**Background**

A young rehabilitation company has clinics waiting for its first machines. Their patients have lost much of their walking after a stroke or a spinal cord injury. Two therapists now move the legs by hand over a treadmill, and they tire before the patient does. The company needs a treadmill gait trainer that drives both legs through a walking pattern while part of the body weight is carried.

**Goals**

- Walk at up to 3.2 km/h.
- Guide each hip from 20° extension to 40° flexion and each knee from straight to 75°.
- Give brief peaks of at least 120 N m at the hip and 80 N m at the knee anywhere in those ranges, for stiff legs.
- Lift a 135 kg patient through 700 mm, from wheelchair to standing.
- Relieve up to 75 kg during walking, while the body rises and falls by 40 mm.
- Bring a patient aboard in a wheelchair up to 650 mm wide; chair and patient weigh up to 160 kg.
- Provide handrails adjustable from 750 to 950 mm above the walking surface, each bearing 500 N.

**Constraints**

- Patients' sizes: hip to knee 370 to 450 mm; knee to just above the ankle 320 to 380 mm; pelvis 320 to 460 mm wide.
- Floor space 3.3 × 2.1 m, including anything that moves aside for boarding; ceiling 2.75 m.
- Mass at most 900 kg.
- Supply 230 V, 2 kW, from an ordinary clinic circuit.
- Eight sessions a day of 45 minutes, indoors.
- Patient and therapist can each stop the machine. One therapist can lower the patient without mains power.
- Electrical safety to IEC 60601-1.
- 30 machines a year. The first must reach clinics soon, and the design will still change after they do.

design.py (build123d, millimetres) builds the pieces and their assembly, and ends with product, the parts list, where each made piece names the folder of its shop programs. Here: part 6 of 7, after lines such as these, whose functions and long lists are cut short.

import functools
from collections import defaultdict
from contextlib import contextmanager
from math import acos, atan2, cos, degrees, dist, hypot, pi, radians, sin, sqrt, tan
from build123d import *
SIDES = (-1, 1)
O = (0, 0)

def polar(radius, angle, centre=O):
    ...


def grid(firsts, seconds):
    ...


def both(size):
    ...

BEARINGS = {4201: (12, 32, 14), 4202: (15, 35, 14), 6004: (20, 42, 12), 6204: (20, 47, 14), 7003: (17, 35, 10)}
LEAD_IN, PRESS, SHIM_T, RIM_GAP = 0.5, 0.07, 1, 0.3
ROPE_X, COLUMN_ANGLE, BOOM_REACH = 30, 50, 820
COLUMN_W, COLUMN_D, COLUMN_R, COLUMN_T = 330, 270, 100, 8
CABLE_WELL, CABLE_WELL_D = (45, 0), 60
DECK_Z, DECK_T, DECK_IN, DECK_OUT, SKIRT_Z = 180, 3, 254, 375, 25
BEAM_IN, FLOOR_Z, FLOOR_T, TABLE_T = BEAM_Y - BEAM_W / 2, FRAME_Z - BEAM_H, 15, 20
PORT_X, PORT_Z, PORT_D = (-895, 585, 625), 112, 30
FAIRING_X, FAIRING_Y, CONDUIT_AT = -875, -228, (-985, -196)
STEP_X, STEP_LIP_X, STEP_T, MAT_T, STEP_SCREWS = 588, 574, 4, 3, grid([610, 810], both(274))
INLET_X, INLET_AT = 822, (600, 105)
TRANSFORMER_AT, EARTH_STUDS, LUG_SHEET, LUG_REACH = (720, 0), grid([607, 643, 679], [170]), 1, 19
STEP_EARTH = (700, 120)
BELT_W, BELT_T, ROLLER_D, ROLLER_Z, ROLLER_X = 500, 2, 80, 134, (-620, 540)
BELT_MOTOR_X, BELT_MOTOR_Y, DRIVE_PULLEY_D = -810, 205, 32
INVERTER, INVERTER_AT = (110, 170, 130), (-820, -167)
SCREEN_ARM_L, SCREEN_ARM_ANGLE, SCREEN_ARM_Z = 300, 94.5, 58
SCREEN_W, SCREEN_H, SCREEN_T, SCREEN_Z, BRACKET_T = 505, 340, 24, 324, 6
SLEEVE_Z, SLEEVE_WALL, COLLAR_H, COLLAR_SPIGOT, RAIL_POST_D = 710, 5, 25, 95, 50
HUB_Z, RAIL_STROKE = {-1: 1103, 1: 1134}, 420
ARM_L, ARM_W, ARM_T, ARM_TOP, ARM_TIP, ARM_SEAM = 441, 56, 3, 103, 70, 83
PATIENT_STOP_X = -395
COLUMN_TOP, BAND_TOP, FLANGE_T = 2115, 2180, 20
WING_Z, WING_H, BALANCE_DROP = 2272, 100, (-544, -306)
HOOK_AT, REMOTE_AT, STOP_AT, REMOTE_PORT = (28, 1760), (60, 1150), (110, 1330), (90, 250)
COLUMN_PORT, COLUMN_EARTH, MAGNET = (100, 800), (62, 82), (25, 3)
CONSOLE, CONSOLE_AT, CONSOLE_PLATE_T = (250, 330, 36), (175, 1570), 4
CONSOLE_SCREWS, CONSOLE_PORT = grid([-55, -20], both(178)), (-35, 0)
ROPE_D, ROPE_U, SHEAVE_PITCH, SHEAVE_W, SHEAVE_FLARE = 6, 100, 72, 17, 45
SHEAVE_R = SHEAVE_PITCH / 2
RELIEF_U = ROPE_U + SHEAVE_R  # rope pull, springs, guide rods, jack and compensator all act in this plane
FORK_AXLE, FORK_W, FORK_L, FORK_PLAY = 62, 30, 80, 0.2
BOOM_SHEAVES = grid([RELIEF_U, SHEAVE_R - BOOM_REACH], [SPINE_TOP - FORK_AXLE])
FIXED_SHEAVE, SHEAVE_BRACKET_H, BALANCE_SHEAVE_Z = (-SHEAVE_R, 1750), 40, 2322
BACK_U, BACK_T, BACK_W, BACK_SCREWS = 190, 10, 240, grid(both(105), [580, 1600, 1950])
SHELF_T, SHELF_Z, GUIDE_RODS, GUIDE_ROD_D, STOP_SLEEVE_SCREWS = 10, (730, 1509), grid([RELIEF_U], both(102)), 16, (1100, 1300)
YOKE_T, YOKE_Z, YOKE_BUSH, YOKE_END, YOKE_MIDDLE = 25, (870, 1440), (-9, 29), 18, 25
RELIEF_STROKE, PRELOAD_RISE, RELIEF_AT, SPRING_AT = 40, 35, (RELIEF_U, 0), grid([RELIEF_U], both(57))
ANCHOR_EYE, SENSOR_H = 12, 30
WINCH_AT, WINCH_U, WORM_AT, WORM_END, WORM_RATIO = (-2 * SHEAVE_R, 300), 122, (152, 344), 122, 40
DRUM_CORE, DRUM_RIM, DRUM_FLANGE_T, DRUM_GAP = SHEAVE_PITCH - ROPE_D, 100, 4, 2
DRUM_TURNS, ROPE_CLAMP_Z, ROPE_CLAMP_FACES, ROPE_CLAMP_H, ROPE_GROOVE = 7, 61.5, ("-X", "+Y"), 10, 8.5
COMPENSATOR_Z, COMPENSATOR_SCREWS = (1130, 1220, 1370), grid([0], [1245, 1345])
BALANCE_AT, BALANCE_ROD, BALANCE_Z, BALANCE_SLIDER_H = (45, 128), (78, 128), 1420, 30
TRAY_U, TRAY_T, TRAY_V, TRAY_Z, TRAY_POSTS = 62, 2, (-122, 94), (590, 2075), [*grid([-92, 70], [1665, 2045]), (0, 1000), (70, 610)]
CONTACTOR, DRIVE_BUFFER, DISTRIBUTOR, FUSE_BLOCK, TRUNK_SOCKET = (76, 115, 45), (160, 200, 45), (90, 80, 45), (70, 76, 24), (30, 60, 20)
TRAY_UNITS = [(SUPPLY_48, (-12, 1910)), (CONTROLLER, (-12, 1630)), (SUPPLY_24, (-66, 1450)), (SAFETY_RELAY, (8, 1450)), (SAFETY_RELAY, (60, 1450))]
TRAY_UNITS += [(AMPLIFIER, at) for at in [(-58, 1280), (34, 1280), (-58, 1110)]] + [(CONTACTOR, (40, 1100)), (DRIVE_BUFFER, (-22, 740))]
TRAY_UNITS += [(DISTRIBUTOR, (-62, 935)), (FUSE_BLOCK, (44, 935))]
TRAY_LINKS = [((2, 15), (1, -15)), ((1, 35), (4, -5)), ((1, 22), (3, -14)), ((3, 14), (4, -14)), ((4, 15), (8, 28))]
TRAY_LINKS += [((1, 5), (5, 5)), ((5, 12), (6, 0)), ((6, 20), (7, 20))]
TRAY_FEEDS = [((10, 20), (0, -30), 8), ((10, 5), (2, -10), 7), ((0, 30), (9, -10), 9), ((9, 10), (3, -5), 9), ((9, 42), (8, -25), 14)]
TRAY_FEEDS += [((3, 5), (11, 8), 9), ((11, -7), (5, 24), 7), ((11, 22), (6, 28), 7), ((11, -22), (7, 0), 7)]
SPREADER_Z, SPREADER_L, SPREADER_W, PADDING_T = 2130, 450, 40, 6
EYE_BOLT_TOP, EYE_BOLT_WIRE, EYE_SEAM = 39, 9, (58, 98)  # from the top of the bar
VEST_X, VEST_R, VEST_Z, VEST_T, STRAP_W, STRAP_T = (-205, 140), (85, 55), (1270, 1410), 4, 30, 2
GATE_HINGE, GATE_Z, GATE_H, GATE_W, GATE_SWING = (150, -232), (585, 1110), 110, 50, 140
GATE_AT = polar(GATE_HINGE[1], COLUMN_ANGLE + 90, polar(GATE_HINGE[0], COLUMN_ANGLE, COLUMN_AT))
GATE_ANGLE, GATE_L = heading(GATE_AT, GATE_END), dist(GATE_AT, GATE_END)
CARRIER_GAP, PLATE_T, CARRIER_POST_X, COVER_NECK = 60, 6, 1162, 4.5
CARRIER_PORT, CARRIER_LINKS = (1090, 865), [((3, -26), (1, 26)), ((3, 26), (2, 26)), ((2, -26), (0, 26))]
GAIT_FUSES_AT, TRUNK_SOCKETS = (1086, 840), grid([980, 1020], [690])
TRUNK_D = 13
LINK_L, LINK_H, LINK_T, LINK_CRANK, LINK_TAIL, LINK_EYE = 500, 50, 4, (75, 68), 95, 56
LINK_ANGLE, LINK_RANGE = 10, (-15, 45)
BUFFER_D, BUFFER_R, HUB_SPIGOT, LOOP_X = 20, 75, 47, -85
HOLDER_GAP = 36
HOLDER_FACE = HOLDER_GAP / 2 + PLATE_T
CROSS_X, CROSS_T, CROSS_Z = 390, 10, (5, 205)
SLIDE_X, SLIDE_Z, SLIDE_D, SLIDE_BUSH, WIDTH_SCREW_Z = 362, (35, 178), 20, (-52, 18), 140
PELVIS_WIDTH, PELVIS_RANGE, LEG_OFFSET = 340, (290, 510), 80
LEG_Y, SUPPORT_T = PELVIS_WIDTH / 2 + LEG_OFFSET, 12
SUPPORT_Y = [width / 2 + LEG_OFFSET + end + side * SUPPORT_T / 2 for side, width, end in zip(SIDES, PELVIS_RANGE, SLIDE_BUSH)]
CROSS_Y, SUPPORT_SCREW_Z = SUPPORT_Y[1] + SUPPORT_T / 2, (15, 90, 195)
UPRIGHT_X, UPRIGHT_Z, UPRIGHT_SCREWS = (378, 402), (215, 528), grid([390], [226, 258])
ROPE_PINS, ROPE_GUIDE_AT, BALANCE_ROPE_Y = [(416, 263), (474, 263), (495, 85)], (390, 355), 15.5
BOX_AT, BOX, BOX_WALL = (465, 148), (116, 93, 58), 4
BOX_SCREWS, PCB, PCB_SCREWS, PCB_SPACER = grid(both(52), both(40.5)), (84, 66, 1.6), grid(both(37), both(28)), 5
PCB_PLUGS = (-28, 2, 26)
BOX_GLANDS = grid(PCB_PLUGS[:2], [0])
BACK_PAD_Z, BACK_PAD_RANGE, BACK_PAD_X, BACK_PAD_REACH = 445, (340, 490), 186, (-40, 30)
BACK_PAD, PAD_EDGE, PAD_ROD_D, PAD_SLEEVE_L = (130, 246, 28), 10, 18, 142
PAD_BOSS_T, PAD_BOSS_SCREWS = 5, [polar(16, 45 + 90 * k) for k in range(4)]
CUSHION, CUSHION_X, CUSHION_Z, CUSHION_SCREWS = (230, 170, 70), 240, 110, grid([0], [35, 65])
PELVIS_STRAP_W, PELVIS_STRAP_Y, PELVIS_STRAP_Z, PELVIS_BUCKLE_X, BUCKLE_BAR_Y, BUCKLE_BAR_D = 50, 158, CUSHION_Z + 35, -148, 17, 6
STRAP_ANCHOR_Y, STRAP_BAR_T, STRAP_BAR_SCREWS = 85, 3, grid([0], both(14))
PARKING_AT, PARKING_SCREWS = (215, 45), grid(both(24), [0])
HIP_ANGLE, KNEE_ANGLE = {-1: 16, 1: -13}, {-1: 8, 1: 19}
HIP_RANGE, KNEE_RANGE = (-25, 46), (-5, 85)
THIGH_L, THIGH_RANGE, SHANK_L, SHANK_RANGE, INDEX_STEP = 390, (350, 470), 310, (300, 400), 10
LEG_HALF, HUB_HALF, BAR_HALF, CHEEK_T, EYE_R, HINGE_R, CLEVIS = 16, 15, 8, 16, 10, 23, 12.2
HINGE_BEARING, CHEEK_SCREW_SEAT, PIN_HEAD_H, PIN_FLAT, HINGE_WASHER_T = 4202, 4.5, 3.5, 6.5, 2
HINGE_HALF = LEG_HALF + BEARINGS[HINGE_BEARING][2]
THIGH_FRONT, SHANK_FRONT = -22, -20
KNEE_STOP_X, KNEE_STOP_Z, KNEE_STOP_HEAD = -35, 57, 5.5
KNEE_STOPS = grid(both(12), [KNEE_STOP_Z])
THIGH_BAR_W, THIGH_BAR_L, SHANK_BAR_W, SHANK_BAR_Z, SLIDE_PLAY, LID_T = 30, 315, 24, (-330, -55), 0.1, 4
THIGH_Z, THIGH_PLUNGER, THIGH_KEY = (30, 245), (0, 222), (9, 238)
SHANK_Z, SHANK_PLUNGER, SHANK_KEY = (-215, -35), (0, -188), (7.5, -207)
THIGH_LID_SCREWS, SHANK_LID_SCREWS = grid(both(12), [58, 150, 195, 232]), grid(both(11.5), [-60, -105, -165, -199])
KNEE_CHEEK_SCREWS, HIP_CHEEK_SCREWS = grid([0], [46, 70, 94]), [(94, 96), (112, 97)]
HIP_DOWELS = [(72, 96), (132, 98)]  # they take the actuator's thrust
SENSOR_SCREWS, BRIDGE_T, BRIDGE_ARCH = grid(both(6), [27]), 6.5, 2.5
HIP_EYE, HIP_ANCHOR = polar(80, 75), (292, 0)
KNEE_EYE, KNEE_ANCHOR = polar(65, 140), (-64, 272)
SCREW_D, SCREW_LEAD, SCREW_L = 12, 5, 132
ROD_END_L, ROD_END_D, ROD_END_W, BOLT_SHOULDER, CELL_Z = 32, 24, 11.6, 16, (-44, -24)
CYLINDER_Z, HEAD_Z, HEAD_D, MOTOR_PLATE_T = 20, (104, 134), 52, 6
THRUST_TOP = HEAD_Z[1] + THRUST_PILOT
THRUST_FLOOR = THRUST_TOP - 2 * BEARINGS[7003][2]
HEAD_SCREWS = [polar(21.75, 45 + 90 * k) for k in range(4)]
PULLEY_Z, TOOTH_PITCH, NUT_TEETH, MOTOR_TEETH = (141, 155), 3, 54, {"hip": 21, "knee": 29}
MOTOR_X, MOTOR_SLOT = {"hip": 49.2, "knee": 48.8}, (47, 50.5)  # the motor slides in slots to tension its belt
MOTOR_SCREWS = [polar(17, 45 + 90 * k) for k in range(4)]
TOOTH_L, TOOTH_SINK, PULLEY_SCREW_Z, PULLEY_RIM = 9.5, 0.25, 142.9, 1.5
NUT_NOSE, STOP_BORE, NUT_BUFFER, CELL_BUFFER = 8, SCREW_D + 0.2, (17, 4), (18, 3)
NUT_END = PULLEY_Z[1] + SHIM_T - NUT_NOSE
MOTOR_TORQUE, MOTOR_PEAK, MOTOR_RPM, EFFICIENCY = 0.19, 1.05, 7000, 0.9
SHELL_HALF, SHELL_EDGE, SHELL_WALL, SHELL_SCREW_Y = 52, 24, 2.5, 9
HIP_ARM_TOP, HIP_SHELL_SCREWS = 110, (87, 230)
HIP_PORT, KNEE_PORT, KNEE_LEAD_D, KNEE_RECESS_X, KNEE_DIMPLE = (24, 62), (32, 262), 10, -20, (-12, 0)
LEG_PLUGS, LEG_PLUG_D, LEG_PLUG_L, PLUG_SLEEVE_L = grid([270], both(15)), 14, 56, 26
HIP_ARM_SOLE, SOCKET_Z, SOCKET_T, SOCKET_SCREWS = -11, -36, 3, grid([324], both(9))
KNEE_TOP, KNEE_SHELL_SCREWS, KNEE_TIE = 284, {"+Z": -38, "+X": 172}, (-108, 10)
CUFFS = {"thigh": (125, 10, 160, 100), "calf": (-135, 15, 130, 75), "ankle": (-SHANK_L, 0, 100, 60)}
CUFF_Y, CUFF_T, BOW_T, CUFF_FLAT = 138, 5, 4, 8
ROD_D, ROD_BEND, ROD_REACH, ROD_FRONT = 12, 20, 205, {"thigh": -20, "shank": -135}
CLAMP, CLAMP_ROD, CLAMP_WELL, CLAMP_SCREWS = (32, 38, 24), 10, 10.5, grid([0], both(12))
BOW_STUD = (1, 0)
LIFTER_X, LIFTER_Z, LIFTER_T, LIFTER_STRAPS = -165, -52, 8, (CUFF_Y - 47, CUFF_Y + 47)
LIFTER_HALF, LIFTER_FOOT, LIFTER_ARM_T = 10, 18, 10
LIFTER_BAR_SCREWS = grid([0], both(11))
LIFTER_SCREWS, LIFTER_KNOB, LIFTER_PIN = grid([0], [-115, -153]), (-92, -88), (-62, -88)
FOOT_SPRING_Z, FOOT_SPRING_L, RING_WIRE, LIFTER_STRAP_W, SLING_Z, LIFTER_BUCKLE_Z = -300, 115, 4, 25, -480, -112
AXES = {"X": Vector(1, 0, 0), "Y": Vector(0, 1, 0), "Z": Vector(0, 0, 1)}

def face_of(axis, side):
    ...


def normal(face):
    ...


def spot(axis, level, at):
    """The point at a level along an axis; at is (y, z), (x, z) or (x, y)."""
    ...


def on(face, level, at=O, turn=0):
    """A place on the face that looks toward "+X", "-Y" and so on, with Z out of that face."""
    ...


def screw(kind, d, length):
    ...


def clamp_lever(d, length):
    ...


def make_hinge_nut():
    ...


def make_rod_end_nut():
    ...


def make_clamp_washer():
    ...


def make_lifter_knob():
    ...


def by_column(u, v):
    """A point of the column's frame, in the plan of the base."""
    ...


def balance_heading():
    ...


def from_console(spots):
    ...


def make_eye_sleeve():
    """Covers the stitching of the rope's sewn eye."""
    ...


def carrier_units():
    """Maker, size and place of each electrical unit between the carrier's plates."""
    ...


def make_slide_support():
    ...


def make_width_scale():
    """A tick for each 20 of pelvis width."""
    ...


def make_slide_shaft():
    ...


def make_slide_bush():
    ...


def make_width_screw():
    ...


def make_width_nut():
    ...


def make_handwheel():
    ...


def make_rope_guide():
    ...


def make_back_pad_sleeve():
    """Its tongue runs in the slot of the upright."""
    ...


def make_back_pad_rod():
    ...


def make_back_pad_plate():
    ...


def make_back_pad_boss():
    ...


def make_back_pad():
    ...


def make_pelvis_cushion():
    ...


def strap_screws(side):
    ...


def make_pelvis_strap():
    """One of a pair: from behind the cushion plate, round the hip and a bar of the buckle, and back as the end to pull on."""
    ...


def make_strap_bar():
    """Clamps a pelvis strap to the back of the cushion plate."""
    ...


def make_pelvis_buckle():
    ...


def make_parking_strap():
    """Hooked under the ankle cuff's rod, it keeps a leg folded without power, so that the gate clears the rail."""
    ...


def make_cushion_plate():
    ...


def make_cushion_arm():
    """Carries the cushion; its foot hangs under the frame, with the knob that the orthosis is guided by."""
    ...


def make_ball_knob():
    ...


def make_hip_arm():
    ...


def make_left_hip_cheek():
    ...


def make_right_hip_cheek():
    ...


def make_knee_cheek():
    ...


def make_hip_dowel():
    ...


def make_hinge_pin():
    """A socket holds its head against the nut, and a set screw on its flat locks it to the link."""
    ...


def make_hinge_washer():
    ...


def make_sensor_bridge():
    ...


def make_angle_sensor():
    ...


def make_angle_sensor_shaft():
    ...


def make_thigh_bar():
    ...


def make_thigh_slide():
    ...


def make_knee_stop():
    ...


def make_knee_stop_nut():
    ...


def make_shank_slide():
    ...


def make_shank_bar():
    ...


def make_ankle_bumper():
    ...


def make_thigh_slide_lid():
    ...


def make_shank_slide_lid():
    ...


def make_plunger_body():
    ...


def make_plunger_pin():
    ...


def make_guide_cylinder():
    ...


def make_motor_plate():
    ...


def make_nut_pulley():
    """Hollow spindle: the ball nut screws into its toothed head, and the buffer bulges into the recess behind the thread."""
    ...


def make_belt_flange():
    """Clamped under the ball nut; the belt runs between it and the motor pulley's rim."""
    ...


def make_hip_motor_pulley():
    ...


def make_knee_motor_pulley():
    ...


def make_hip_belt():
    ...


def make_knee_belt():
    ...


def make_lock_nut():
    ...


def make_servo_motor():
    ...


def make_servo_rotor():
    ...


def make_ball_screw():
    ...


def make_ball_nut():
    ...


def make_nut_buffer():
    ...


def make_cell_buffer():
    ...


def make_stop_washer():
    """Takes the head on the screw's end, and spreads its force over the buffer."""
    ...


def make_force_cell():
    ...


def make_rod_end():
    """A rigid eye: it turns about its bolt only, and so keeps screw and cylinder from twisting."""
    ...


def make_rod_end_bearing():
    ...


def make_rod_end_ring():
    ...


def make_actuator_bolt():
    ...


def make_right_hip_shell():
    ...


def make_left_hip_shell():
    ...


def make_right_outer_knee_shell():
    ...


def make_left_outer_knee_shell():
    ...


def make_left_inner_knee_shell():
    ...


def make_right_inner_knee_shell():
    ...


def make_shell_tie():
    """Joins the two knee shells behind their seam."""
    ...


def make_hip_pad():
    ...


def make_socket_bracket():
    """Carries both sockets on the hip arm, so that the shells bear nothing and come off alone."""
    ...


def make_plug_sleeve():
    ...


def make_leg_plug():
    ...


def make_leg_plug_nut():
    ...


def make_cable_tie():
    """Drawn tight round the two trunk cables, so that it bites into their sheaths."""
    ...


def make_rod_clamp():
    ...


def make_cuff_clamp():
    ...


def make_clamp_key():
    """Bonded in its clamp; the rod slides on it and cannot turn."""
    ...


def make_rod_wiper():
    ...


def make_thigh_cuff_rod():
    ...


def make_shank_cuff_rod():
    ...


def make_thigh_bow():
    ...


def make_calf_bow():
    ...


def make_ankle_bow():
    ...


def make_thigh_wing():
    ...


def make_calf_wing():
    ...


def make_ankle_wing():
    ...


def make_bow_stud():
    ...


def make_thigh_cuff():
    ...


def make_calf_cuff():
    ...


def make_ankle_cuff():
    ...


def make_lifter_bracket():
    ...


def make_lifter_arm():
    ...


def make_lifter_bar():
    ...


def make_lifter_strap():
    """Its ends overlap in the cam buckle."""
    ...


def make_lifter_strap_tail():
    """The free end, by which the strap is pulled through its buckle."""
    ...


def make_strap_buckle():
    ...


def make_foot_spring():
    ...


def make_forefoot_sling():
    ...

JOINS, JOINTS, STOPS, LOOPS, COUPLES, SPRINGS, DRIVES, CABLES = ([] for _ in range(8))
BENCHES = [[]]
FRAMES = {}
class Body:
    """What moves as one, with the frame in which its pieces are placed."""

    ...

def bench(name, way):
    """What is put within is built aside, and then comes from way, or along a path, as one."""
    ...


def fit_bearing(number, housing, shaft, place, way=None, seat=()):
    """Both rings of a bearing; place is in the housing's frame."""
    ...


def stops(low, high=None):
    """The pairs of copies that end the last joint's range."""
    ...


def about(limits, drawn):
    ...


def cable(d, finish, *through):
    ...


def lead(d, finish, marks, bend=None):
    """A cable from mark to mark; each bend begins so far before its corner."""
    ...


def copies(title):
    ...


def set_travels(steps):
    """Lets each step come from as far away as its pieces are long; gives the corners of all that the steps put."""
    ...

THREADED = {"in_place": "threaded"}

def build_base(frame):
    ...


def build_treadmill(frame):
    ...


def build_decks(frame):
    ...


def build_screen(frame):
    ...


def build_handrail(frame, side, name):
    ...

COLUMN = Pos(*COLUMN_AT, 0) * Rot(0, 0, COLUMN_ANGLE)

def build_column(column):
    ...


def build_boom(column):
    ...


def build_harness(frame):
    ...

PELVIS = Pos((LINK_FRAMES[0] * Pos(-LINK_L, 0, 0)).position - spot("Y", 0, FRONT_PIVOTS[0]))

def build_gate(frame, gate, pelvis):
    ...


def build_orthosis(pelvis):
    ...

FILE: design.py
def build_pads(pelvis):
    with bench("cushion", (-1, 0, 0)):
        pelvis.put(make_cushion_arm)
        plate = pelvis.put(make_cushion_plate, Pos(CUSHION_X, 0, CUSHION_Z), "-X")
        pelvis.each(screw("Sunk", 5, 16), "-X", CUSHION_X - 5, grid([0], [CUSHION_Z - 30, CUSHION_Z + 30]))
        pelvis.put(make_pelvis_cushion, on("-X", CUSHION_X - 5, (0, CUSHION_Z)), glue=plate)
        buckle = pelvis.put(make_pelvis_buckle, Pos(PELVIS_BUCKLE_X, 0, PELVIS_STRAP_Z), "-X")
        for turn in (180, 0):
            half = pelvis.within(Pos(0, 0, PELVIS_STRAP_Z) * Rot(turn, 0, 0))
            half.put(make_pelvis_strap, step=THREADED, clamp=buckle)
            half.put(make_strap_bar, on("+X", CUSHION_X + STRAP_T, (STRAP_ANCHOR_Y, 0)))
            half.each(screw("Button", 5, 10), "+X", CUSHION_X + STRAP_T + STRAP_BAR_T, strap_screws(1))
        pelvis.put(make_ball_knob, on("-Z", -145, (310, 0)))
    pelvis.each(screw("Cap", 8, 45), "+X", CROSS_X + CROSS_T + 24, CUSHION_SCREWS)
    pelvis.each(make_rope_guide, "+Y", HOLDER_GAP / 2, [ROPE_GUIDE_AT])
    pelvis.each(screw("Button", 4, 10), "+Y", HOLDER_GAP / 2 + 2, [ROPE_GUIDE_AT])
    slide = Body("back slide", PELVIS * on("-X", UPRIGHT_X[0], (0, BACK_PAD_Z)))
    rest = Body("back pad", PELVIS * Pos(BACK_PAD_X, 0, BACK_PAD_Z))
    sleeve = slide.put(make_back_pad_sleeve)
    washer = slide.put(make_clamp_washer, on("-Z", UPRIGHT_X[0] - UPRIGHT_X[1]))
    slide.put(clamp_lever(8, 32), on("-Z", UPRIGHT_X[0] - UPRIGHT_X[1] - 4, turn=90))
    with bench("back pad", (-1, 0, 0)):
        rod = rest.put(make_back_pad_rod)
        boss = rest.put(make_back_pad_boss, way="-X", weld=rod)
        plate = rest.put(make_back_pad_plate, way="-X")
        rest.each(screw("Button", 4, 8), "+X", PAD_BOSS_T, PAD_BOSS_SCREWS)
        rest.put(make_back_pad, on("-X", -3), glue=plate)
    reach_lever = slide.put(clamp_lever(6, 10), on("+X", PAD_ROD_D / 2 - 2.5 + 10, (0, PAD_SLEEVE_L - 30), 150))
    pelvis.joint("slide", "back pad height", slide, axis="-Y", range=about(BACK_PAD_RANGE, BACK_PAD_Z), holds_by=[washer, "Back upright-1"])
    stops((sleeve, "Back upright-1"))
    slide.joint("slide", "back pad reach", rest, (100, 0, 0), "+X", range=BACK_PAD_REACH, holds_by=[reach_lever, rod])
    stops((reach_lever, rod))


LEGS = {-1: "left", 1: "right"}
# The legs are folded and hung on their parking straps before the gate is unlatched, which cuts their drives.
FOLDED = {f"{name} knee": KNEE_RANGE[1] - KNEE_ANGLE[side] for side, name in LEGS.items()}
FOLDED |= {f"{name} hip": HIP_RANGE[0] - HIP_ANGLE[side] for side, name in LEGS.items()}
PARKED = FOLDED | {"parallelogram": LINK_RANGE[1] - LINK_ANGLE} | {f"{name} rail": SLEEVE_Z + COLLAR_H - HUB_Z[side] for side, name in LEGS.items()}
ACTUATOR_PARTS = {"hip": (make_hip_motor_pulley, make_hip_belt), "knee": (make_knee_motor_pulley, make_knee_belt)}
CUFF_PARTS = {
    "thigh": (make_thigh_bow, make_thigh_wing, make_thigh_cuff),
    "calf": (make_calf_bow, make_calf_wing, make_calf_cuff),
    "ankle": (make_ankle_bow, make_ankle_wing, make_ankle_cuff),
}


def fit_hinge(fork, link, side, cheeks, screws, length, sensor_turn, locked_from):
    """Both cheeks with their bearings, the pin, and the angle sensor on the outer side."""
    for way, (make, place) in zip(SIDES, cheeks):
        face = face_of("Y", way)
        with bench(f"{link.name} cheek {face}", fork.way(face)):
            seat = fork.put(make, place)
            fit_bearing(HINGE_BEARING, fork, link, on(face, way * LEG_HALF), face_of("Y", -way), seat=seat)
        fork.each(screw("Cap", 6, length), face, way * (LEG_HALF + CHEEK_SCREW_SEAT), screws)
    outer, inner = face_of("Y", side), on(face_of("Y", -side), -side * HINGE_HALF)
    pin = link.put(make_hinge_pin, on(outer, side * HINGE_HALF, turn=90 - 90 * locked_from))
    link.put(make_hinge_washer, inner)
    link.put(make_hinge_nut, inner * Pos(0, 0, HINGE_WASHER_T))
    link.each(screw("Set", 5, 8), face_of("X", locked_from), locked_from * (PIN_FLAT + 8), [O])
    bridge = fork.within(Rot(0, sensor_turn, 0) * on(outer, side * (LEG_HALF + CHEEK_T), turn=90 + 90 * side))
    bridge.put(make_sensor_bridge)
    bridge.each(screw("Cap", 3, 12), "+Z", BRIDGE_T, SENSOR_SCREWS)
    bridge.put(make_angle_sensor, Pos(0, 0, BRIDGE_T))
    Body(link.name, bridge.frame).put(make_angle_sensor_shaft, Pos(0, 0, BRIDGE_T), "with", glue=pin)


def fit_knee_stops(thigh):
    """Screwed out by 5, they stop the knee at straight."""
    heads = []
    for k, at in enumerate(KNEE_STOPS):
        with bench(f"{thigh.name} stop {k + 1}", thigh.way("-X")):
            heads.append(thigh.put(make_knee_stop, on("-X", KNEE_STOP_X + KNEE_STOP_HEAD, at, 30)))
            thigh.put(make_knee_stop_nut, on("-X", THIGH_FRONT, at, 30), "+X")
    return heads


def pin_rod_end(body, at):
    body.put(make_actuator_bolt, on("-Y", CLEVIS / 2 - BOLT_SHOULDER, at))


def fit_actuator(name, joint, holder, anchor, link, eye):
    """A ball screw actuator from anchor on the holder to eye on the link."""
    start, end = Vector(holder.point(*spot("Y", 0, anchor))), Vector(link.point(*spot("Y", 0, eye)))
    frame = Plane(start, (end - start).cross(AXES["Y"]) * (1 if joint == "hip" else -1), end - start).location
    case, nut = Body(f"{name} cylinder", frame), Body(f"{name} nut", frame)
    rotor, ram = Body(f"{name} rotor", frame * Pos(MOTOR_X[joint], 0, 0)), Body(f"{name} screw", frame * Pos(0, 0, (end - start).length))
    pulley, belt = ACTUATOR_PARTS[joint]
    face, width = HEAD_Z[1], BEARINGS[7003][2]
    with bench(f"{name} actuator", holder.way("-Z" if joint == "hip" else "-X")):
        wheel = nut.put(make_nut_pulley)
        case.put(make_motor_plate, Pos(0, 0, face), "-Z")
        for k in (1, 2):
            fit_bearing(7003, case, nut, Pos(0, 0, THRUST_TOP - k * width), "-Z")
        nut.put(make_lock_nut, on("-Z", THRUST_FLOOR), glue=wheel)
        case.put(make_guide_cylinder, way="-Z")
        case.each(screw("Cap", 4, 35), "-Z", HEAD_Z[0], HEAD_SCREWS)
        stator = case.put(make_servo_motor, Pos(MOTOR_X[joint], 0, face), "-Z")
        shaft = rotor.put(make_servo_rotor, Pos(0, 0, face), "with")
        # A key reaches these screws past pulley and belt: they are tightened last, with the motor pulled outward by 60 N.
        case.within(Pos(MOTOR_X[joint], 0, 0)).each(screw("Button", 3, 10), "+Z", face + MOTOR_PLATE_T - 2, MOTOR_SCREWS)
        pinion = rotor.put(pulley)
        rotor.each(screw("Set", 3, 5), "+X", 7.5, [(0, PULLEY_SCREW_Z)])
        band = case.put(belt)
        nut.put(make_belt_flange, Pos(0, 0, PULLEY_Z[1]))
        # The threads that take the screw's reversing torque are locked: by adhesive, and at the rod ends by nuts.
        with bench(f"{name} ball screw", case.way("+Z")):
            ball_nut = nut.put(make_ball_nut, Pos(0, 0, PULLEY_Z[1] + SHIM_T), glue=wheel)
            spindle = ram.put(make_ball_screw, Pos(0, 0, CELL_Z[0]), "with")
            # Buffered stops lie just beyond the range. Run out, the head on the screw's end meets the washer behind the nut.
            nut.put(make_nut_buffer, on("-Z", NUT_END))
            nut.put(make_stop_washer, on("-Z", NUT_END - NUT_BUFFER[1]))
            ram.each(screw("Cap", 8, 12), "-Z", CELL_Z[0] - SCREW_L, [O], glue=spindle)
        # Run in, the hip's nut meets a buffer on the force cell; the knee has its heel.
        buffers = [ram.put(make_cell_buffer, Pos(0, 0, CELL_Z[0] - CELL_BUFFER[1]))] if joint == "hip" else []
        ram.put(make_force_cell, glue=[spindle, *buffers])
        for body, pinned, way, seat in ((ram, link, "-Z", CELL_Z[1]), (case, holder, "+Z", CYLINDER_Z)):
            with bench(f"{body.name} rod end", body.way(tuple(-normal(way)))):
                body.put(make_rod_end_bearing, on("+Y", 0), press=body.put(make_rod_end, on(way, 0)))
                Body(pinned.name, body.frame).put(make_rod_end_ring, on("+Y", 0), "with")
                body.put(make_rod_end_nut, on(way, seat) * Pos(0, 0, -4))
    pin_rod_end(holder, anchor)
    holder.joint("hinge", case.name, case, axis="+Y")
    case.joint("slide", ram.name, Body(ram.name, frame), (0, 0, PULLEY_Z[1]))
    case.joint("hinge", nut.name, nut, (0, 0, face))
    case.joint("hinge", rotor.name, rotor, (0, 0, face))
    LOOPS.append({"between": [ram.name, link.name], "at": list(end), "axis": [0, 1, 0]})
    COUPLES.append({"follows": nut.name, "drive": ram.name, "ratio": -360 / SCREW_LEAD, "between": [ball_nut, spindle], "unit": True})
    COUPLES.append({"follows": rotor.name, "drive": nut.name, "between": [pinion, wheel], "belt": band})
    ratio = NUT_TEETH / MOTOR_TEETH[joint] * 2 * pi * hypot(*eye) / SCREW_LEAD  # at mid-stroke, 0.63 of it at the worst end
    torques = {"rated": round(MOTOR_TORQUE * ratio * EFFICIENCY), "peak": round(MOTOR_PEAK * ratio * EFFICIENCY)}
    DRIVES.append({"joint": name, "by": [stator, shaft], **torques, "speed": round(6 * MOTOR_RPM / ratio)})


def fit_index(name, slide, side, half, plunger, key):
    """The stop screw and the index plunger of a telescoping link."""
    stop, = slide.each(screw("Set", 4, 10), "-Y", -BAR_HALF - 7.5, [key])
    knob = Body(f"{name} plunger", slide.frame * on(face_of("Y", side), side * half, plunger))
    barrel = Body(slide.name, knob.frame).put(make_plunger_body)
    pin = knob.put(make_plunger_pin, way="with")
    slide.joint("slide", knob.name, knob, range=[0, 7], holds_by=[pin, barrel])
    return stop, pin, {knob.name: 7}

def fit_clamp(link, side, half, cuff):
    clamp = link.within(on(face_of("Y", side), side * half, (0, CUFFS[cuff][0])))
    with bench(f"{link.name} clamp", clamp.way("+Z")):
        block = clamp.put(make_rod_clamp)
        clamp.put(make_clamp_key, way="+X", glue=block)
        if cuff != "thigh":
            clamp.put(make_rod_wiper, on("-X", -CLAMP[0] / 2, (0, CLAMP_ROD)), glue=block)
    clamp.each(screw("Cap", 5, 20), "+Z", CLAMP[2] - CLAMP_WELL, CLAMP_SCREWS)


def fit_cuff(link, side, half, cuff):
    (z, ahead, d, _), (bow, wing, band), tip = CUFFS[cuff], CUFF_PARTS[cuff], CLAMP_ROD + ROD_D / 2
    rod, stud = (make_thigh_cuff_rod, 30) if cuff == "thigh" else (make_shank_cuff_rod, 10)
    handed = Rot(90 + 90 * side, 0, 0)
    link.put(rod, Pos(0, side * (half + CLAMP_ROD), z) * handed, "+X")
    link.put(clamp_lever(6, stud), on(face_of("Y", side), side * (half + tip + stud), (0, z), 125 * side))
    limb = link.within(Pos(-ahead, -side * CUFF_Y, z) * handed)
    clamp = limb.within(on("+X", d / 2 + 2 * BOW_T))
    with bench(f"{link.name} {cuff} cuff", link.way((0, -side, 0))):
        shells = [limb.put(bow), limb.put(wing, way="+X")]
        for way, shell in zip(SIDES, shells * (cuff != "thigh")):
            limb.put(make_bow_stud, on(face_of("Y", way), way * (d / 2 + BOW_T), BOW_STUD), press=shell)
        clamp.put(make_clamp_key, way="+X", glue=clamp.put(make_cuff_clamp))
        clamp.each(screw("Sunk", 4, 16), "-Z", -2 * BOW_T, CLAMP_SCREWS)
        limb.put(band, glue=shells[0])
    clamp.put(clamp_lever(6, 10), on("+Z", tip + 10, turn=side * (-90 if cuff == "thigh" else 90)))


def fit_foot_lifter(shank, side):
    outer, front = face_of("Y", side), LIFTER_X - LIFTER_T
    middle, face = side * (LIFTER_HALF + LIFTER_ARM_T / 2), side * (LIFTER_HALF + LIFTER_ARM_T)
    shank.put(make_lifter_bracket, way="-X")
    shank.each(screw("Cap", 6, 25), "-X", SHANK_FRONT - LIFTER_FOOT, LIFTER_SCREWS)
    shank.put(make_lifter_arm, Pos(0, middle, 0), outer)
    shank.each(screw("Cap", 6, 25), outer, face, [LIFTER_PIN])
    shank.put(make_lifter_knob, on(outer, face, LIFTER_KNOB))
    bar = shank.put(make_lifter_bar, on("-X", LIFTER_X, (middle, LIFTER_Z), 90 + 90 * side))
    shank.each(screw("Cap", 5, 20), "-X", front, [(middle, LIFTER_Z + z) for _, z in LIFTER_BAR_SCREWS])
    springs = []
    for y in LIFTER_STRAPS:
        line = shank.within(Pos(front + LIFTER_T / 2, -side * y, 0))
        springs.append(line.put(make_foot_spring, Pos(0, 0, FOOT_SPRING_Z), "-X"))
        buckle = line.put(make_strap_buckle, Pos(0, 0, LIFTER_BUCKLE_Z), "-X")
        strap = line.put(make_lifter_strap, step=THREADED, tie=[bar, springs[-1]], clamp=buckle)  # looped, not knotted
        line.put(make_lifter_strap_tail, way="-X", sew=strap)
    shank.put(make_forefoot_sling, Pos(front + LIFTER_T / 2, -side * CUFF_Y, 0), "-Z", clamp=springs)


def build_leg(pelvis, side, name):
    outer, inner = face_of("Y", side), face_of("Y", -side)
    arm = Body(f"{name} hip arm", PELVIS * Pos(0, side * LEG_Y, 0))
    bar = Body(f"{name} upper thigh", arm.frame * Rot(0, HIP_ANGLE[side], 0))
    thigh = Body(f"{name} thigh", bar.frame * Pos(0, 0, -THIGH_L))
    shank = Body(f"{name} shank", thigh.frame * Rot(0, -KNEE_ANGLE[side], 0))
    ankle, wheel = Body(f"{name} lower shank", shank.frame), Body(f"{name} handwheel", PELVIS * on(outer, 0, (SLIDE_X, WIDTH_SCREW_Z), 135 * side))
    with bench(f"{name} leg", pelvis.path((-2, 0, 0), (0, side * 500, 0))):
        carriage = arm.put(make_hip_arm)
        bushes = arm.each(make_slide_bush, outer, 0, grid([SLIDE_X], SLIDE_Z), press=carriage)
        arm.each(make_hip_dowel, "+Y", -25, HIP_DOWELS, press=carriage)
        nut = arm.put(make_width_nut, on(inner, -side * LEG_HALF, (SLIDE_X, WIDTH_SCREW_Z)))
        spindle = wheel.put(make_width_screw, way="with")
        pelvis.each(make_slide_shaft, outer, 0, grid([SLIDE_X], SLIDE_Z))
        supports = [pelvis.put(make_slide_support, Pos(0, side * y, 0), way) for y, way in zip(SUPPORT_Y, (inner, outer))]
        pelvis.each(screw("Set", 5, 12), "-X", SLIDE_X - SLIDE_D / 2 - 12, grid([side * y for y in SUPPORT_Y], SLIDE_Z))
        wheel.put(make_handwheel, Pos(0, 0, CROSS_Y + 1))
        wheel.each(screw("Set", 5, 8), "+Y", 11.98, [(0, CROSS_Y + 8)])
        pelvis.joint("slide", f"{name} width", arm, (SLIDE_X, 0, SLIDE_Z[0]), outer, range=[w / 2 for w in about(PELVIS_RANGE, PELVIS_WIDTH)])
        stops((bushes[0], supports[0]), (bushes[0], supports[1]))
        pelvis.joint("hinge", wheel.name, wheel, (0, 0, CROSS_Y))
        COUPLES.append({"follows": wheel.name, "drive": f"{name} width", "ratio": -360 / 3, "between": [spindle, nut], "unit": True})

        fit_actuator(f"{name} hip", "hip", arm, HIP_ANCHOR, bar, HIP_EYE)
        upper = bar.put(make_thigh_bar, way="-X")
        pin_rod_end(bar, HIP_EYE)
        fit_hinge(arm, bar, side, [(make_left_hip_cheek, Pos()), (make_right_hip_cheek, Pos())], HIP_CHEEK_SCREWS, 16, 45, -1)
        arm.joint("hinge", f"{name} hip", bar, axis="+Y", range=about(HIP_RANGE, HIP_ANGLE[side]))
        thigh.put(make_thigh_slide, way="-Z")
        thigh.put(make_thigh_slide_lid, Pos(THIGH_BAR_W / 2 + SLIDE_PLAY, 0, 0), "+X")
        thigh.each(screw("Button", 3, 10), "+X", THIGH_BAR_W / 2 + SLIDE_PLAY + LID_T, THIGH_LID_SCREWS)
        stop, pin, pulled = fit_index(thigh.name, thigh, side, LEG_HALF, THIGH_PLUNGER, THIGH_KEY)
        bar.joint("slide", f"{name} thigh length", thigh, (0, 0, 200), "-Z", range=about(THIGH_RANGE, THIGH_L), holds_by=[pin, upper], after=pulled | BENT[side])
        stops((stop, upper))

        knee_stops = fit_knee_stops(thigh)
        heel = shank.put(make_shank_slide, way="-Z")
        fit_hinge(thigh, shank, side, [(make_knee_cheek, Rot(0, 0, 180)), (make_knee_cheek, Pos())], KNEE_CHEEK_SCREWS, 12, 0, 1)
        thigh.joint("hinge", f"{name} knee", shank, axis="-Y", range=about(KNEE_RANGE, KNEE_ANGLE[side]))
        STOPS.append({"joint": f"{name} knee", "at": KNEE_RANGE[0] - KNEE_ANGLE[side], "between": [heel, knee_stops[0]]})
        fit_actuator(f"{name} knee", "knee", thigh, KNEE_ANCHOR, shank, KNEE_EYE)
        pin_rod_end(shank, KNEE_EYE)
        lower = ankle.put(make_shank_bar, way="-Z")
        ankle.put(make_ankle_bumper, on("-X", -SHANK_BAR_W / 2, (0, -SHANK_L)), glue=lower)
        shank.put(make_shank_slide_lid, Pos(SHANK_BAR_W / 2 + SLIDE_PLAY, 0, 0), "+X")
        shank.each(screw("Button", 3, 10), "+X", SHANK_BAR_W / 2 + SLIDE_PLAY + LID_T, SHANK_LID_SCREWS)
        stop, pin, pulled = fit_index(shank.name, shank, side, HUB_HALF, SHANK_PLUNGER, SHANK_KEY)
        shank.joint("slide", f"{name} shank length", ankle, (0, 0, -150), "-Z", range=about(SHANK_RANGE, SHANK_L), holds_by=[pin, lower], after=pulled | BENT[side])
        stops((stop, lower))

        for link, half, cuff in leg_cuffs(name):
            fit_clamp(link, side, half, cuff)
        with bench(f"{name} sockets", arm.way("-Z")):
            arm.put(make_socket_bracket)
            for at in LEG_PLUGS:
                arm.put(make_leg_plug, on("-Z", SOCKET_Z, at))
                arm.put(make_plug_sleeve, on("-Z", SOCKET_Z - LEG_PLUG_L, at), "with")
            arm.each(make_leg_plug_nut, "+Z", SOCKET_Z + SOCKET_T, LEG_PLUGS)
        arm.each(screw("Button", 4, 10), "-Z", HIP_ARM_SOLE - SOCKET_T, SOCKET_SCREWS)
        shells = [arm.put(make_left_hip_shell, way="-Y"), arm.put(make_right_hip_shell, way="+Y")]
        arm.each(screw("Button", 4, 16), "+Z", HIP_ARM_TOP + 8, grid(HIP_SHELL_SCREWS, both(SHELL_SCREW_Y)))
        arm.put(make_hip_pad, on(inner, -side * SHELL_HALF, (140, 45)), glue=shells[side < 0])
        halves = (make_left_outer_knee_shell, make_left_inner_knee_shell) if side < 0 else (make_right_inner_knee_shell, make_right_outer_knee_shell)
        thigh.put(halves[0], way="-Y")
        thigh.put(make_shell_tie, Pos(spot("Y", 0, KNEE_TIE)), "+Y")
        thigh.put(halves[1], way="+Y")
        thigh.each(screw("Button", 4, 16), "+Z", KNEE_TOP + 8, grid([KNEE_SHELL_SCREWS["+Z"]], both(SHELL_SCREW_Y)), thigh.path((0, 0, 34), (-200, 0, 0)))
        thigh.each(screw("Button", 4, 16), "+X", THIGH_BAR_W / 2 + SLIDE_PLAY + LID_T + 12.5, grid(both(SHELL_SCREW_Y), [KNEE_SHELL_SCREWS["+X"]]))
        thigh.each(screw("Button", 4, 16), "-X", KNEE_TIE[0] - 12, grid(both(SHELL_SCREW_Y), [KNEE_TIE[1]]))
        for link, half, cuff in leg_cuffs(name):
            fit_cuff(link, side, half, cuff)
        fit_foot_lifter(shank, side)
    pelvis.each(screw("Cap", 5, 20), "+X", CROSS_X + CROSS_T, grid([side * y for y in SUPPORT_Y], SUPPORT_SCREW_Z))
    reel = pelvis.within(on("+X", CROSS_X + CROSS_T, (side * PARKING_AT[0], PARKING_AT[1])))
    reel.put(make_parking_strap)
    reel.each(screw("Button", 5, 12), "+Z", 3, PARKING_SCREWS)
    pelvis.put(make_width_scale, Pos(SLIDE_X + 6, side * sum(SUPPORT_Y) / 2, CROSS_Z[1]))
    pelvis.each(screw("Button", 4, 10), "+Z", CROSS_Z[1] + 3, grid([SLIDE_X + 6], [side * y for y in SUPPORT_Y]))


def leg_cuffs(name):
    return (FRAMES[f"{name} thigh"], LEG_HALF, "thigh"), (FRAMES[f"{name} shank"], HUB_HALF, "calf"), (FRAMES[f"{name} lower shank"], BAR_HALF, "ankle")


BENT = {side: {f"{name} knee": KNEE_RANGE[1] - KNEE_ANGLE[side]} for side, name in LEGS.items()}


def lay_ropes(column, pelvis):
    def round_sheave(body, centre, across, over):
        across, rise = normal(across), Vector(0, 0, over)
        return [body.via(tuple(Vector(centre) + at * SHEAVE_R), tuple(way)) for at, way in ((-across, rise), (rise, across), (across, -rise))]

    def on_drum(turns):
        """So many turns before the rope leaves the drum; the last lies under the clamps."""
        along = DRUM_FLANGE_T + 4 + ROPE_D * turns if turns <= DRUM_TURNS - 0.5 else ROPE_CLAMP_Z - ROPE_GROOVE
        angle = 180 + 360 * turns
        return column.via((WINCH_U - DRUM_GAP - along, *polar(SHEAVE_R, angle, WINCH_AT)), (0, *polar(1, angle - 90)))

    (u0, z), (u1, _) = BOOM_SHEAVES
    eye, r = FRAMES["spreader"].within(Pos(0, 0, SPREADER_Z + SPREADER_W / 2)), (EYE_BOLT_WIRE + ROPE_D) / 2
    bight = [(-r, EYE_BOLT_TOP, "-Z"), (0, EYE_BOLT_TOP - r, "+X"), (r, EYE_BOLT_TOP, "+Z")]
    sewn_eye = [*((0, level, "-Z") for level in EYE_SEAM[::-1]), *bight, *((ROPE_D, level, "+Z") for level in EYE_SEAM)]
    eye.put(make_eye_sleeve, Pos(0, 0, EYE_SEAM[0]), step=THREADED)
    # The patient's rope has a high-modulus core under its braid, and breaks at 20 kN: 15 times the rated load.
    cable(
        ROPE_D,
        "white fabric",
        *(on_drum(quarter / 4) for quarter in range(4 * DRUM_TURNS + 2, -1, -1)),
        *round_sheave(column, (ROPE_U, *FIXED_SHEAVE), "+Y", 1),
        *round_sheave(FRAMES["relief plate"], (*RELIEF_AT, YOKE_T + SENSOR_H + FORK_AXLE), "+X", -1),
        column.via((u0 + SHEAVE_R, 0, z), "+Z"),
        column.via((u0, 0, z + SHEAVE_R), "-X"),
        column.via((u1, 0, z + SHEAVE_R), "-X"),
        column.via((-BOOM_REACH, 0, z), "-Z"),
        *(eye.via((x, 0, level), way) for x, level, way in sewn_eye),
    )
    along, z = (*polar(1, balance_heading()), 0), BALANCE_SHEAVE_Z
    splice = [(-4, 80, "-Z"), (-22, 16, "-Z"), (-9, 2, "+X"), (9, 2, "+X"), (22, 16, "+Z"), (0, 90, "+Z")]
    cable(
        5,
        "white fabric",
        *(FRAMES["balancer"].via((x, 0, BALANCE_SLIDER_H + ANCHOR_EYE + rise), way) for x, rise, way in splice),
        column.via((*BALANCE_AT, z), "+Z"),
        column.via((*polar(SHEAVE_R, balance_heading(), BALANCE_AT), z + SHEAVE_R), along),
        column.via((*polar(-SHEAVE_R, balance_heading(), BALANCE_DROP), z + SHEAVE_R), along),
        column.via((*BALANCE_DROP, z), "-Z"),
        *(pelvis.via((ROPE_PINS[0][0], BALANCE_ROPE_Y, level), "-Z") for level in (ROPE_GUIDE_AT[1], ROPE_PINS[0][1] + 6)),
    )
    y = LINK_H / 2 + LINK_T + 7
    under_link = FRAMES["lower link"].marks((LOOP_X, y, -16), (LOOP_X, y, -50), (-45, 8, -42), (35, 8, -36), (52, 0, 10))
    lead(5, BLACK_SHEATH, under_link + FRAMES["strut rod"].marks((10, 0, -22)))


GREY_SHEATH, BLUE_SHEATH, BLACK_SHEATH, EARTH_SHEATH = "#8f9296 plastic", "#7d8fa3 plastic", "black rubber", "#9bb53c plastic"


def terminal(column, unit, shift=0, drop=30):
    """From the terminal strip of a unit on the tray downward."""
    (_, length, h), (v, z) = TRAY_UNITS[unit]
    return column.marks((TRAY_U - 0.7 * h, v + shift, z - length / 2), (TRAY_U - 0.7 * h, v + shift, z - length / 2 - drop))


def leg_terminal(unit, shift, y=6):
    """From the terminal strip of a unit in the carrier across to y."""
    _, (_, length, h), place = carrier_units()[unit]
    strip = (place * Pos(-shift, 5 - length / 2, h - 4)).position
    return FRAMES["gate"].marks(tuple(strip), (strip.X, y, strip.Z))


def to_duct(column, unit, shift, lane, z):
    """From a terminal past the tray, and along a lane beside it to the height z."""
    marks = terminal(column, unit, shift, 35)
    level = marks[-1][1].Z
    return marks + column.marks((28, -136, level), (*lane, level + (90 if z > level else -90)), (*lane, z))


def wire_base(frame, column):
    front, first, second = PORT_X
    inlet, strip = (INLET_X - 55, *INLET_AT), (INVERTER_AT[1] - INVERTER[1] / 2 + 5, FLOOR_Z + INVERTER[2] - 4)

    def down_the_well(unit, shift, u, v):
        return to_duct(column, unit, shift, (u, -148), 540) + column.marks((u, v, 440), (CABLE_WELL[0], v, 260), (CABLE_WELL[0], v, PORT_Z))

    def to_transformer(dz):
        z = PORT_Z + dz
        return frame.marks((second, 520, z), (second, 130, z), (*polar(105, 126, TRANSFORMER_AT), z))

    def along_beam(dx, dz, y):
        z = PORT_Z + dz
        return frame.marks((first + dx, 480, z), (first + dx, y, z), (front + dx, y, z), (front + dx, 200, z), (front + dx, 100, 225 + dz))

    def to_inverter(dx):
        return frame.marks((INVERTER_AT[0] + dx, strip[0], 228), (INVERTER_AT[0] + dx, *strip))

    lead(9, BLACK_SHEATH, frame.marks(inlet, (660, *INLET_AT)) + to_transformer(-6))
    (u, v), foot = COLUMN_EARTH, DECK_Z + FLANGE_T + 4
    from_column = column.marks((u, v - LUG_REACH, foot), (u, 0, foot), (u, 0, PORT_Z))
    from_inlet = frame.marks((inlet[0], INLET_AT[0] - 20, INLET_AT[1]), (665, INLET_AT[0] - 20, INLET_AT[1]))
    for start, dx, (x, y) in zip((from_column, from_inlet), both(8), EARTH_STUDS):
        to_lug = (second + dx, 520, PORT_Z), (second + dx, 228, PORT_Z), (x, 215, FLOOR_Z + 4), (x, y + LUG_REACH, FLOOR_Z + 4)
        lead(4, EARTH_SHEATH, start + frame.marks(*to_lug))
    (x, y), (step_x, step_z), wall = EARTH_STUDS[2], STEP_EARTH, BELT_W / 2 - STEP_T - 4
    slack = [(step_x, wall), (step_x + 110, wall - 6), (step_x + 110, 205), (x, 215), (x, y + LUG_REACH)]
    lead(4, EARTH_SHEATH, frame.marks((step_x, wall, step_z - LUG_REACH), *((*at, FLOOR_Z + 4) for at in slack)))
    lead(9, BLACK_SHEATH, down_the_well(10, -30, 20, -12) + to_transformer(6))
    lead(9, BLACK_SHEATH, down_the_well(10, -15, 31, -2) + along_beam(0, -7, 322) + to_inverter(-30))  # mains
    lead(5, GREY_SHEATH, down_the_well(4, 0, 41, 6) + along_beam(5, 1, 329) + to_inverter(-8))  # safe torque off
    lead(5, GREY_SHEATH, down_the_well(1, -38, 48, 12) + along_beam(-5, 1, 336) + to_inverter(8))  # CAN
    lead(9, GREY_SHEATH, frame.marks((BELT_MOTOR_X, 0, ROLLER_Z + 60), (BELT_MOTOR_X, 0, 240)) + to_inverter(30))
    conduit_foot = frame.marks((*CONDUIT_AT, 232), (*CONDUIT_AT, 262))
    lead(6, BLACK_SHEATH, down_the_well(1, -45, 56, 19) + along_beam(0, 8, 342) + conduit_foot)
    beside = (CONDUIT_AT[0] + 6, CONDUIT_AT[1])
    lead(6, BLACK_SHEATH, to_inverter(-42)[::-1] + frame.marks((INVERTER_AT[0] - 42, beside[1], 228), (*beside, 228), (*beside, 262)))
    behind = FRAMES["screen arm"].marks((SCREEN_ARM_L + 70, 12, SCREEN_Z - SCREEN_H / 2), (SCREEN_ARM_L + 75, 5, -130))
    lead(18, BLACK_SHEATH, behind + frame.marks((*CONDUIT_AT, 780)) + conduit_foot[1:], 220)


def wire_column(frame, column):
    for (a, a_shift), (b, b_shift), d in [(*link, 4) for link in TRAY_LINKS] + TRAY_FEEDS:
        ends = terminal(column, a, a_shift), terminal(column, b, b_shift)
        ahead = [(name, point - Vector(column.way("+X")) * (TRAY_U - 0.7 * TRAY_UNITS[unit][0][2] - 9)) for (_, (name, point)), unit in zip(ends, (a, b))]
        lead(d, GREY_SHEATH, ends[0] + ahead + ends[1][::-1], 3 * d)
    winch_top, jack_z = ((WINCH_U + BACK_U) / 2, WINCH_AT[0] + 48), SHELF_Z[0] - SHELF_T - 35
    lead(8, GREY_SHEATH, to_duct(column, 7, -20, (156, -140), 555) + column.marks((*winch_top, 555), (*winch_top, WINCH_AT[1] + 215)))
    lead(6, GREY_SHEATH, to_duct(column, 6, -20, (145, -134), jack_z) + column.marks((145, -32, jack_z)))
    plug = COMPENSATOR_Z[0] + 30
    lead(7, GREY_SHEATH, to_duct(column, 5, -20, (178, -138), plug - 80) + column.marks((178, 0, plug - 80), (178, 0, plug), (RELIEF_U + 20, 0, plug)))
    cell = FRAMES["relief plate"].marks((80, -60, YOKE_T + 15), (80, 0, YOKE_T + 15), (RELIEF_U - 19, 0, YOKE_T + 15))
    lead(4, GREY_SHEATH, to_duct(column, 1, -30, (72, -145), 1620) + column.marks((100, -145, 1660), (125, -145, 1620), (80, -135, 1485)) + cell)
    (u, z), = from_console([CONSOLE_PORT])
    lead(7, GREY_SHEATH, terminal(column, 1, 48) + column.marks((30, 104, z - 45), (30, 104, z), (u, 104, z), (u, COLUMN_W / 2 + CONSOLE_PLATE_T, z)))
    lead(5, GREY_SHEATH, terminal(column, 4, 10) + column.marks((30, 101, 1350), (STOP_AT[0], 101, STOP_AT[1]), (STOP_AT[0], COLUMN_W / 2 - 35, STOP_AT[1])))
    u, z = REMOTE_PORT
    inside = [terminal(column, 3, shift) + column.marks((10, 70 + shift, 1330), (10, 70 + shift, TRAY_Z[0]), (20, 50 + shift, 330)) for shift in both(10)]
    outside = [column.marks((u, 50, z + dz), (u, 215, z + dz)) for dz in both(4)]
    coil = [(*polar(14, 90 * k, (REMOTE_AT[0], 190)), 640 + 6 * k) for k in range(61)]
    lead(5, BLACK_SHEATH, inside[0] + outside[0] + column.marks((20, 230, 300), (20, 220, 450), *coil, (REMOTE_AT[0], 178, 1040), (REMOTE_AT[0], 178, REMOTE_AT[1] - 75)))
    stop = FRAMES["right rail"].marks((PATIENT_STOP_X, 110, ARM_TOP + 15), (PATIENT_STOP_X, 21, ARM_TOP + 15))
    lead(5, BLACK_SHEATH, inside[1] + outside[1] + frame.marks((330, 800, 330), (300, 640, 560)) + stop, 60)
    u, z = COLUMN_PORT
    switch = frame.within(Pos(*GATE_AT, GATE_Z[1] + 5) * Rot(0, 0, GATE_ANGLE)).marks((62, -44, 0), (62, -125, 0), (40, -125, -200))
    lead(4, GREY_SHEATH, to_duct(column, 4, -10, (u - 5, -130), z + 8) + column.marks((u - 5, -215, z + 8)) + switch[::-1])


def wire_gate(column, gate):
    def over_hinge(du, dz):
        """From the column's grommet, up the axis of the gate's hinge, to the carrier's."""
        (u, z), (x, port_z) = COLUMN_PORT, CARRIER_PORT
        axis, z = (GATE_HINGE[0] + 2 * du, GATE_HINGE[1]), z + dz
        out = column.marks((u + du, -132, z), (u + du, -205, z), (*axis, z - 26), (*axis, z + 64))
        across = (*by_column(*axis), z + 194), (*polar(160, GATE_ANGLE, GATE_AT), z + 174), (x - 40, 250, port_z + dz - 60)
        return out + gate.marks(*across, *((x, y, port_z + dz) for y in (140, 66, 14 - du)))

    u, z = COLUMN_PORT
    power = to_duct(column, 8, 0, (70, -140), 900) + column.marks((u - 20, -146, z + 70), (u - 25, -115, z + 20))
    lead(14, GREY_SHEATH, power + over_hinge(0, -5) + leg_terminal(4, -20, 14)[::-1])
    signals = to_duct(column, 1, -22, (84, -124), 1400) + column.marks((u + 12, -124, z + 90))
    lead(8, GREY_SHEATH, signals + over_hinge(5, 5.5) + gate.marks((1116, 10, 840)) + leg_terminal(3, 18, 10)[::-1])
    for (a, a_shift), (b, b_shift) in CARRIER_LINKS:
        lead(5, GREY_SHEATH, leg_terminal(a, a_shift, -2) + leg_terminal(b, b_shift, -2)[::-1])
    for unit, (shift, y) in enumerate(((24, 2), (15, 4), (5, 13), (-4, 22))):
        lead(8, GREY_SHEATH, leg_terminal(4, shift, y) + leg_terminal(unit, 8, y)[::-1])
        lead(7, GREY_SHEATH, leg_terminal(unit, -12, 2) + leg_terminal(5 + unit % 2, 4 if unit < 2 else -4, 2)[::-1])


def wire_leg(pelvis, side, name):
    gate, arm, thigh = FRAMES["gate"], FRAMES[f"{name} hip arm"], FRAMES[f"{name} thigh"]
    y, (x, z) = side * (HOLDER_FACE + BOX[2] / 2), BOX_AT
    board = side * (HOLDER_FACE + PCB_SPACER + PCB[2])
    trunk, core = pelvis.marks((x + BOX[0] / 2 + 58, y, z), (690, y, z), (660, y, 30), (415, 1.25 * y, -80)), side * TRUNK_D / 2
    bundle = pelvis.marks((412, core, -205)) + FRAMES["lower link"].marks((-360, core, -190), (-230, core, -150), (-95, core, -52))
    (socket_x, socket_z), socket_y = TRUNK_SOCKETS[side > 0], (CARRIER_GAP - TRUNK_SOCKET[2]) / 2
    into_carrier = gate.marks((905, core, 862), (940, core, 802), (socket_x, socket_y, 785), (socket_x, socket_y, socket_z + TRUNK_SOCKET[1] / 2))
    lead(TRUNK_D, BLUE_SHEATH, trunk + bundle + into_carrier, 90)
    for (body, start), (_, end) in zip(bundle[:2] * (side > 0), bundle[1:]):
        middle = (start + end) / 2 - (0, core, 0)
        Body(body).put(make_cable_tie, Plane(middle, AXES["Y"], end - start).location, step={"in_place": "tied"})
    lead(5, GREY_SHEATH, pelvis.marks((x + BOX[0] / 2 - 8, y, z), (x + PCB_PLUGS[2], y, z), (x + PCB_PLUGS[2], board, z)))
    sockets = []
    for (dx, _), socket, shift in zip(BOX_GLANDS, LEG_PLUGS[::-side], both(6)):
        gland = (x + dx, y, z - BOX[1] / 2)
        lead(4, GREY_SHEATH, pelvis.marks((*gland[:2], gland[2] + 8), (*gland[:2], z), (gland[0], board, z)))
        bypass = (x + BOX[0] / 2 - 8, y + side * 5, z - 4), (gland[0] + 4, y + side * (14 + shift), z - 8), (gland[0], y + side * 4, gland[2] + 8)
        lead(6, BLACK_SHEATH, pelvis.marks(*bypass))
        hanging = pelvis.marks((*gland[:2], gland[2] - 22), (gland[0], 1.4 * y, -60))
        tail = SOCKET_Z - LEG_PLUG_L - PLUG_SLEEVE_L
        lead(7, GREY_SHEATH, hanging + arm.marks((310 + shift, -side * 80, -225 + shift), (*socket, -205 + shift), (*socket, tail)))
        sockets.append(arm.marks((*socket, SOCKET_Z + 8), (socket[0], 1.2 * socket[1], SOCKET_Z + 22)))
    hip, knee = (FRAMES[f"{name} {joint} cylinder"] for joint in ("hip", "knee"))
    plug, (hip_y, hip_z), (knee_y, knee_z) = HEAD_Z[1] - 88, HIP_PORT, KNEE_PORT
    lead(7, GREY_SHEATH, sockets[1] + hip.marks((MOTOR_X["hip"] - 26, -side * 12, plug - 14), (MOTOR_X["hip"] - 4, 0, plug - 12), (MOTOR_X["hip"], 0, plug)))
    through_hip = arm.marks((262, side * 36, 10), (190, side * 40, hip_z), (20, side * 40, hip_z), (-15, side * hip_y, hip_z), (-28, side * hip_y, hip_z))
    lead(7, GREY_SHEATH, sockets[0] + through_hip)
    # The loop between the two shells is long enough for the longest thigh at the end of the hip's range.
    loop = arm.marks((-72, side * hip_y, hip_z), (-66, side * 65, 110), (-62, side * 105, 50))
    loop += thigh.marks((8, side * 85, knee_z + 25), (12, side * knee_y, knee_z))
    into_knee = thigh.marks((-60, side * knee_y, knee_z)) + knee.marks((MOTOR_X["knee"] - 6, 0, plug - 35), (MOTOR_X["knee"], 0, plug))
    lead(KNEE_LEAD_D, BLACK_SHEATH, through_hip[-1:] + loop + into_knee, 3 * KNEE_LEAD_D)
    sensor_y = side * (LEG_HALF + CHEEK_T + BRIDGE_T + 5)
    for joint, case, fork in (("hip", hip, arm), ("knee", knee, thigh)):
        cell = FRAMES[f"{name} {joint} screw"].marks((26, 0, CELL_Z[0] + 4), (11, 0, CELL_Z[0] + 8))
        beside = case.marks((MOTOR_X[joint], side * 15, plug + 8), (MOTOR_X[joint] - 10, side * 34, plug + 15), (25, side * 34, 165))
        lead(3, BLACK_SHEATH, beside + case.marks((36, 0, 168)) + cell)
        way = 1 if joint == "hip" else -1
        lead(3, BLACK_SHEATH, beside + fork.marks((way * 45, sensor_y, 0), (way * 11, sensor_y, 0)))


def build():
    frame, column, gate, pelvis = Body("frame"), Body("frame", COLUMN), Body("gate"), Body("pelvis", PELVIS)
    build_base(frame)
    build_treadmill(frame)
    build_decks(frame)
    build_column(column)
    build_boom(column)
    build_gate(frame, gate, pelvis)
    build_orthosis(pelvis)
    for side, name in LEGS.items():
        build_handrail(frame, side, name)
    build_harness(frame)
    build_screen(frame)
    lay_ropes(column, pelvis)
    wire_base(frame, column)
    wire_column(frame, column)
    wire_gate(column, gate)
    for side, name in LEGS.items():
        wire_leg(pelvis, side, name)


GAIT = [(22, 5), (15, 14), (3, 9), (-9, 7), (-13, 26), (4, 58), (22, 48), (26, 16)]  # hip and knee through one stride
STRIDE = 1230  # the belt keeps pace with the standing foot: 1.4 s a stride at 3.2 km/h


def walking(strides):
    """Both legs half a stride apart, with the belt running under them and the pelvis rising at each step."""
    show, roll = [], round(360 * STRIDE / len(GAIT) / (pi * (ROLLER_D + BELT_T)))
    for k in range(1, strides * len(GAIT) + 1):
        rise = (0, 1, 2, 1)[k % 4]
        move = {"front roller": roll * k, "parallelogram": rise, "winch": -12 * rise, "relief": -4 * rise, "preload": -2 * k}
        for side, name in LEGS.items():
            hip, knee = GAIT[(k + 2 + 2 * side) % len(GAIT)]
            move |= {f"{name} hip": hip - HIP_ANGLE[side], f"{name} knee": knee - KNEE_ANGLE[side]}
        show.append({"move": move, "seconds": 0.4, "steady": True})
    return show


if __name__ == "__main__":
    build()
    set_travels(BENCHES[0])
    assembly = Compound(
        children=[
            *copies("Rear floor"),  # Rear floor
            *copies("Side beam"),  # Side beam
            *copies("Front beam"),  # Front beam
            *copies("Motor floor"),  # Motor floor
            *copies("Tension lug"),  # Tension lug
            *copies("Belly pan"),  # Belly pan
            *copies("Bearer ledge"),  # Bearer ledge
            *copies("Axle cradle"),  # Axle cradle
            *copies("Table prop"),  # Table prop
            *copies("Post table"),  # Post table

            *copies("Column table"),  # Column table
            *copies("Rail sleeve"),  # Rail sleeve
            *copies("Screen socket"),  # Screen socket
            *copies("Skirt pad"),  # Skirt pad
            *copies("Left skirt"),  # Left skirt
            *copies("Front skirt"),  # Front skirt
            *copies("Right skirt"),  # Right skirt
            *copies("Button screw M5x6"),  # Button screw M5x6
            *copies("Post deck"),  # Post deck
            *copies("Column deck"),  # Column deck
            *copies("Levelling foot"),  # Levelling foot
            *copies("Transformer"),  # Transformer
            *copies("Cap screw M8x80"),  # Cap screw M8x80
            *copies("Earth lock washer"),  # Earth lock washer
            *copies("Earth lug"),  # Earth lug
            *copies("Cap screw M6x12"),  # Cap screw M6x12
            *copies("Cable grommet"),  # Cable grommet
            *copies("Inverter"),  # Inverter
            *copies("Button screw M4x10"),  # Button screw M4x10
            *copies("Cap screw M8x35"),  # Cap screw M8x35
            *copies("Running belt"),  # Running belt
            *copies("Running deck"),  # Running deck
            *copies("Deck facing"),  # Deck facing
            *copies("Deck cushion"),  # Deck cushion
            *copies("Deck bearer"),  # Deck bearer
            *copies("Roller tube"),  # Roller tube
            *copies("Roller hub"),  # Roller hub
            *copies("Drive hub"),  # Drive hub
            *copies("Roller axle"),  # Roller axle
            *copies("Bearing 6204 outer ring"),  # Bearing 6204 outer ring
            *copies("Bearing 6204 inner ring"),  # Bearing 6204 inner ring
            *copies("Pivot shim"),  # Pivot shim
            *copies("Drive belt"),  # Drive belt
            *copies("Cap screw M6x70"),  # Cap screw M6x70
            *copies("Cap screw M8x45"),  # Cap screw M8x45
            *copies("Belt motor"),  # Belt motor
            *copies("Belt motor rotor"),  # Belt motor rotor
            *copies("Flywheel"),  # Flywheel
            *copies("Set screw M6x12"),  # Set screw M6x12
            *copies("Cap screw M8x20"),  # Cap screw M8x20
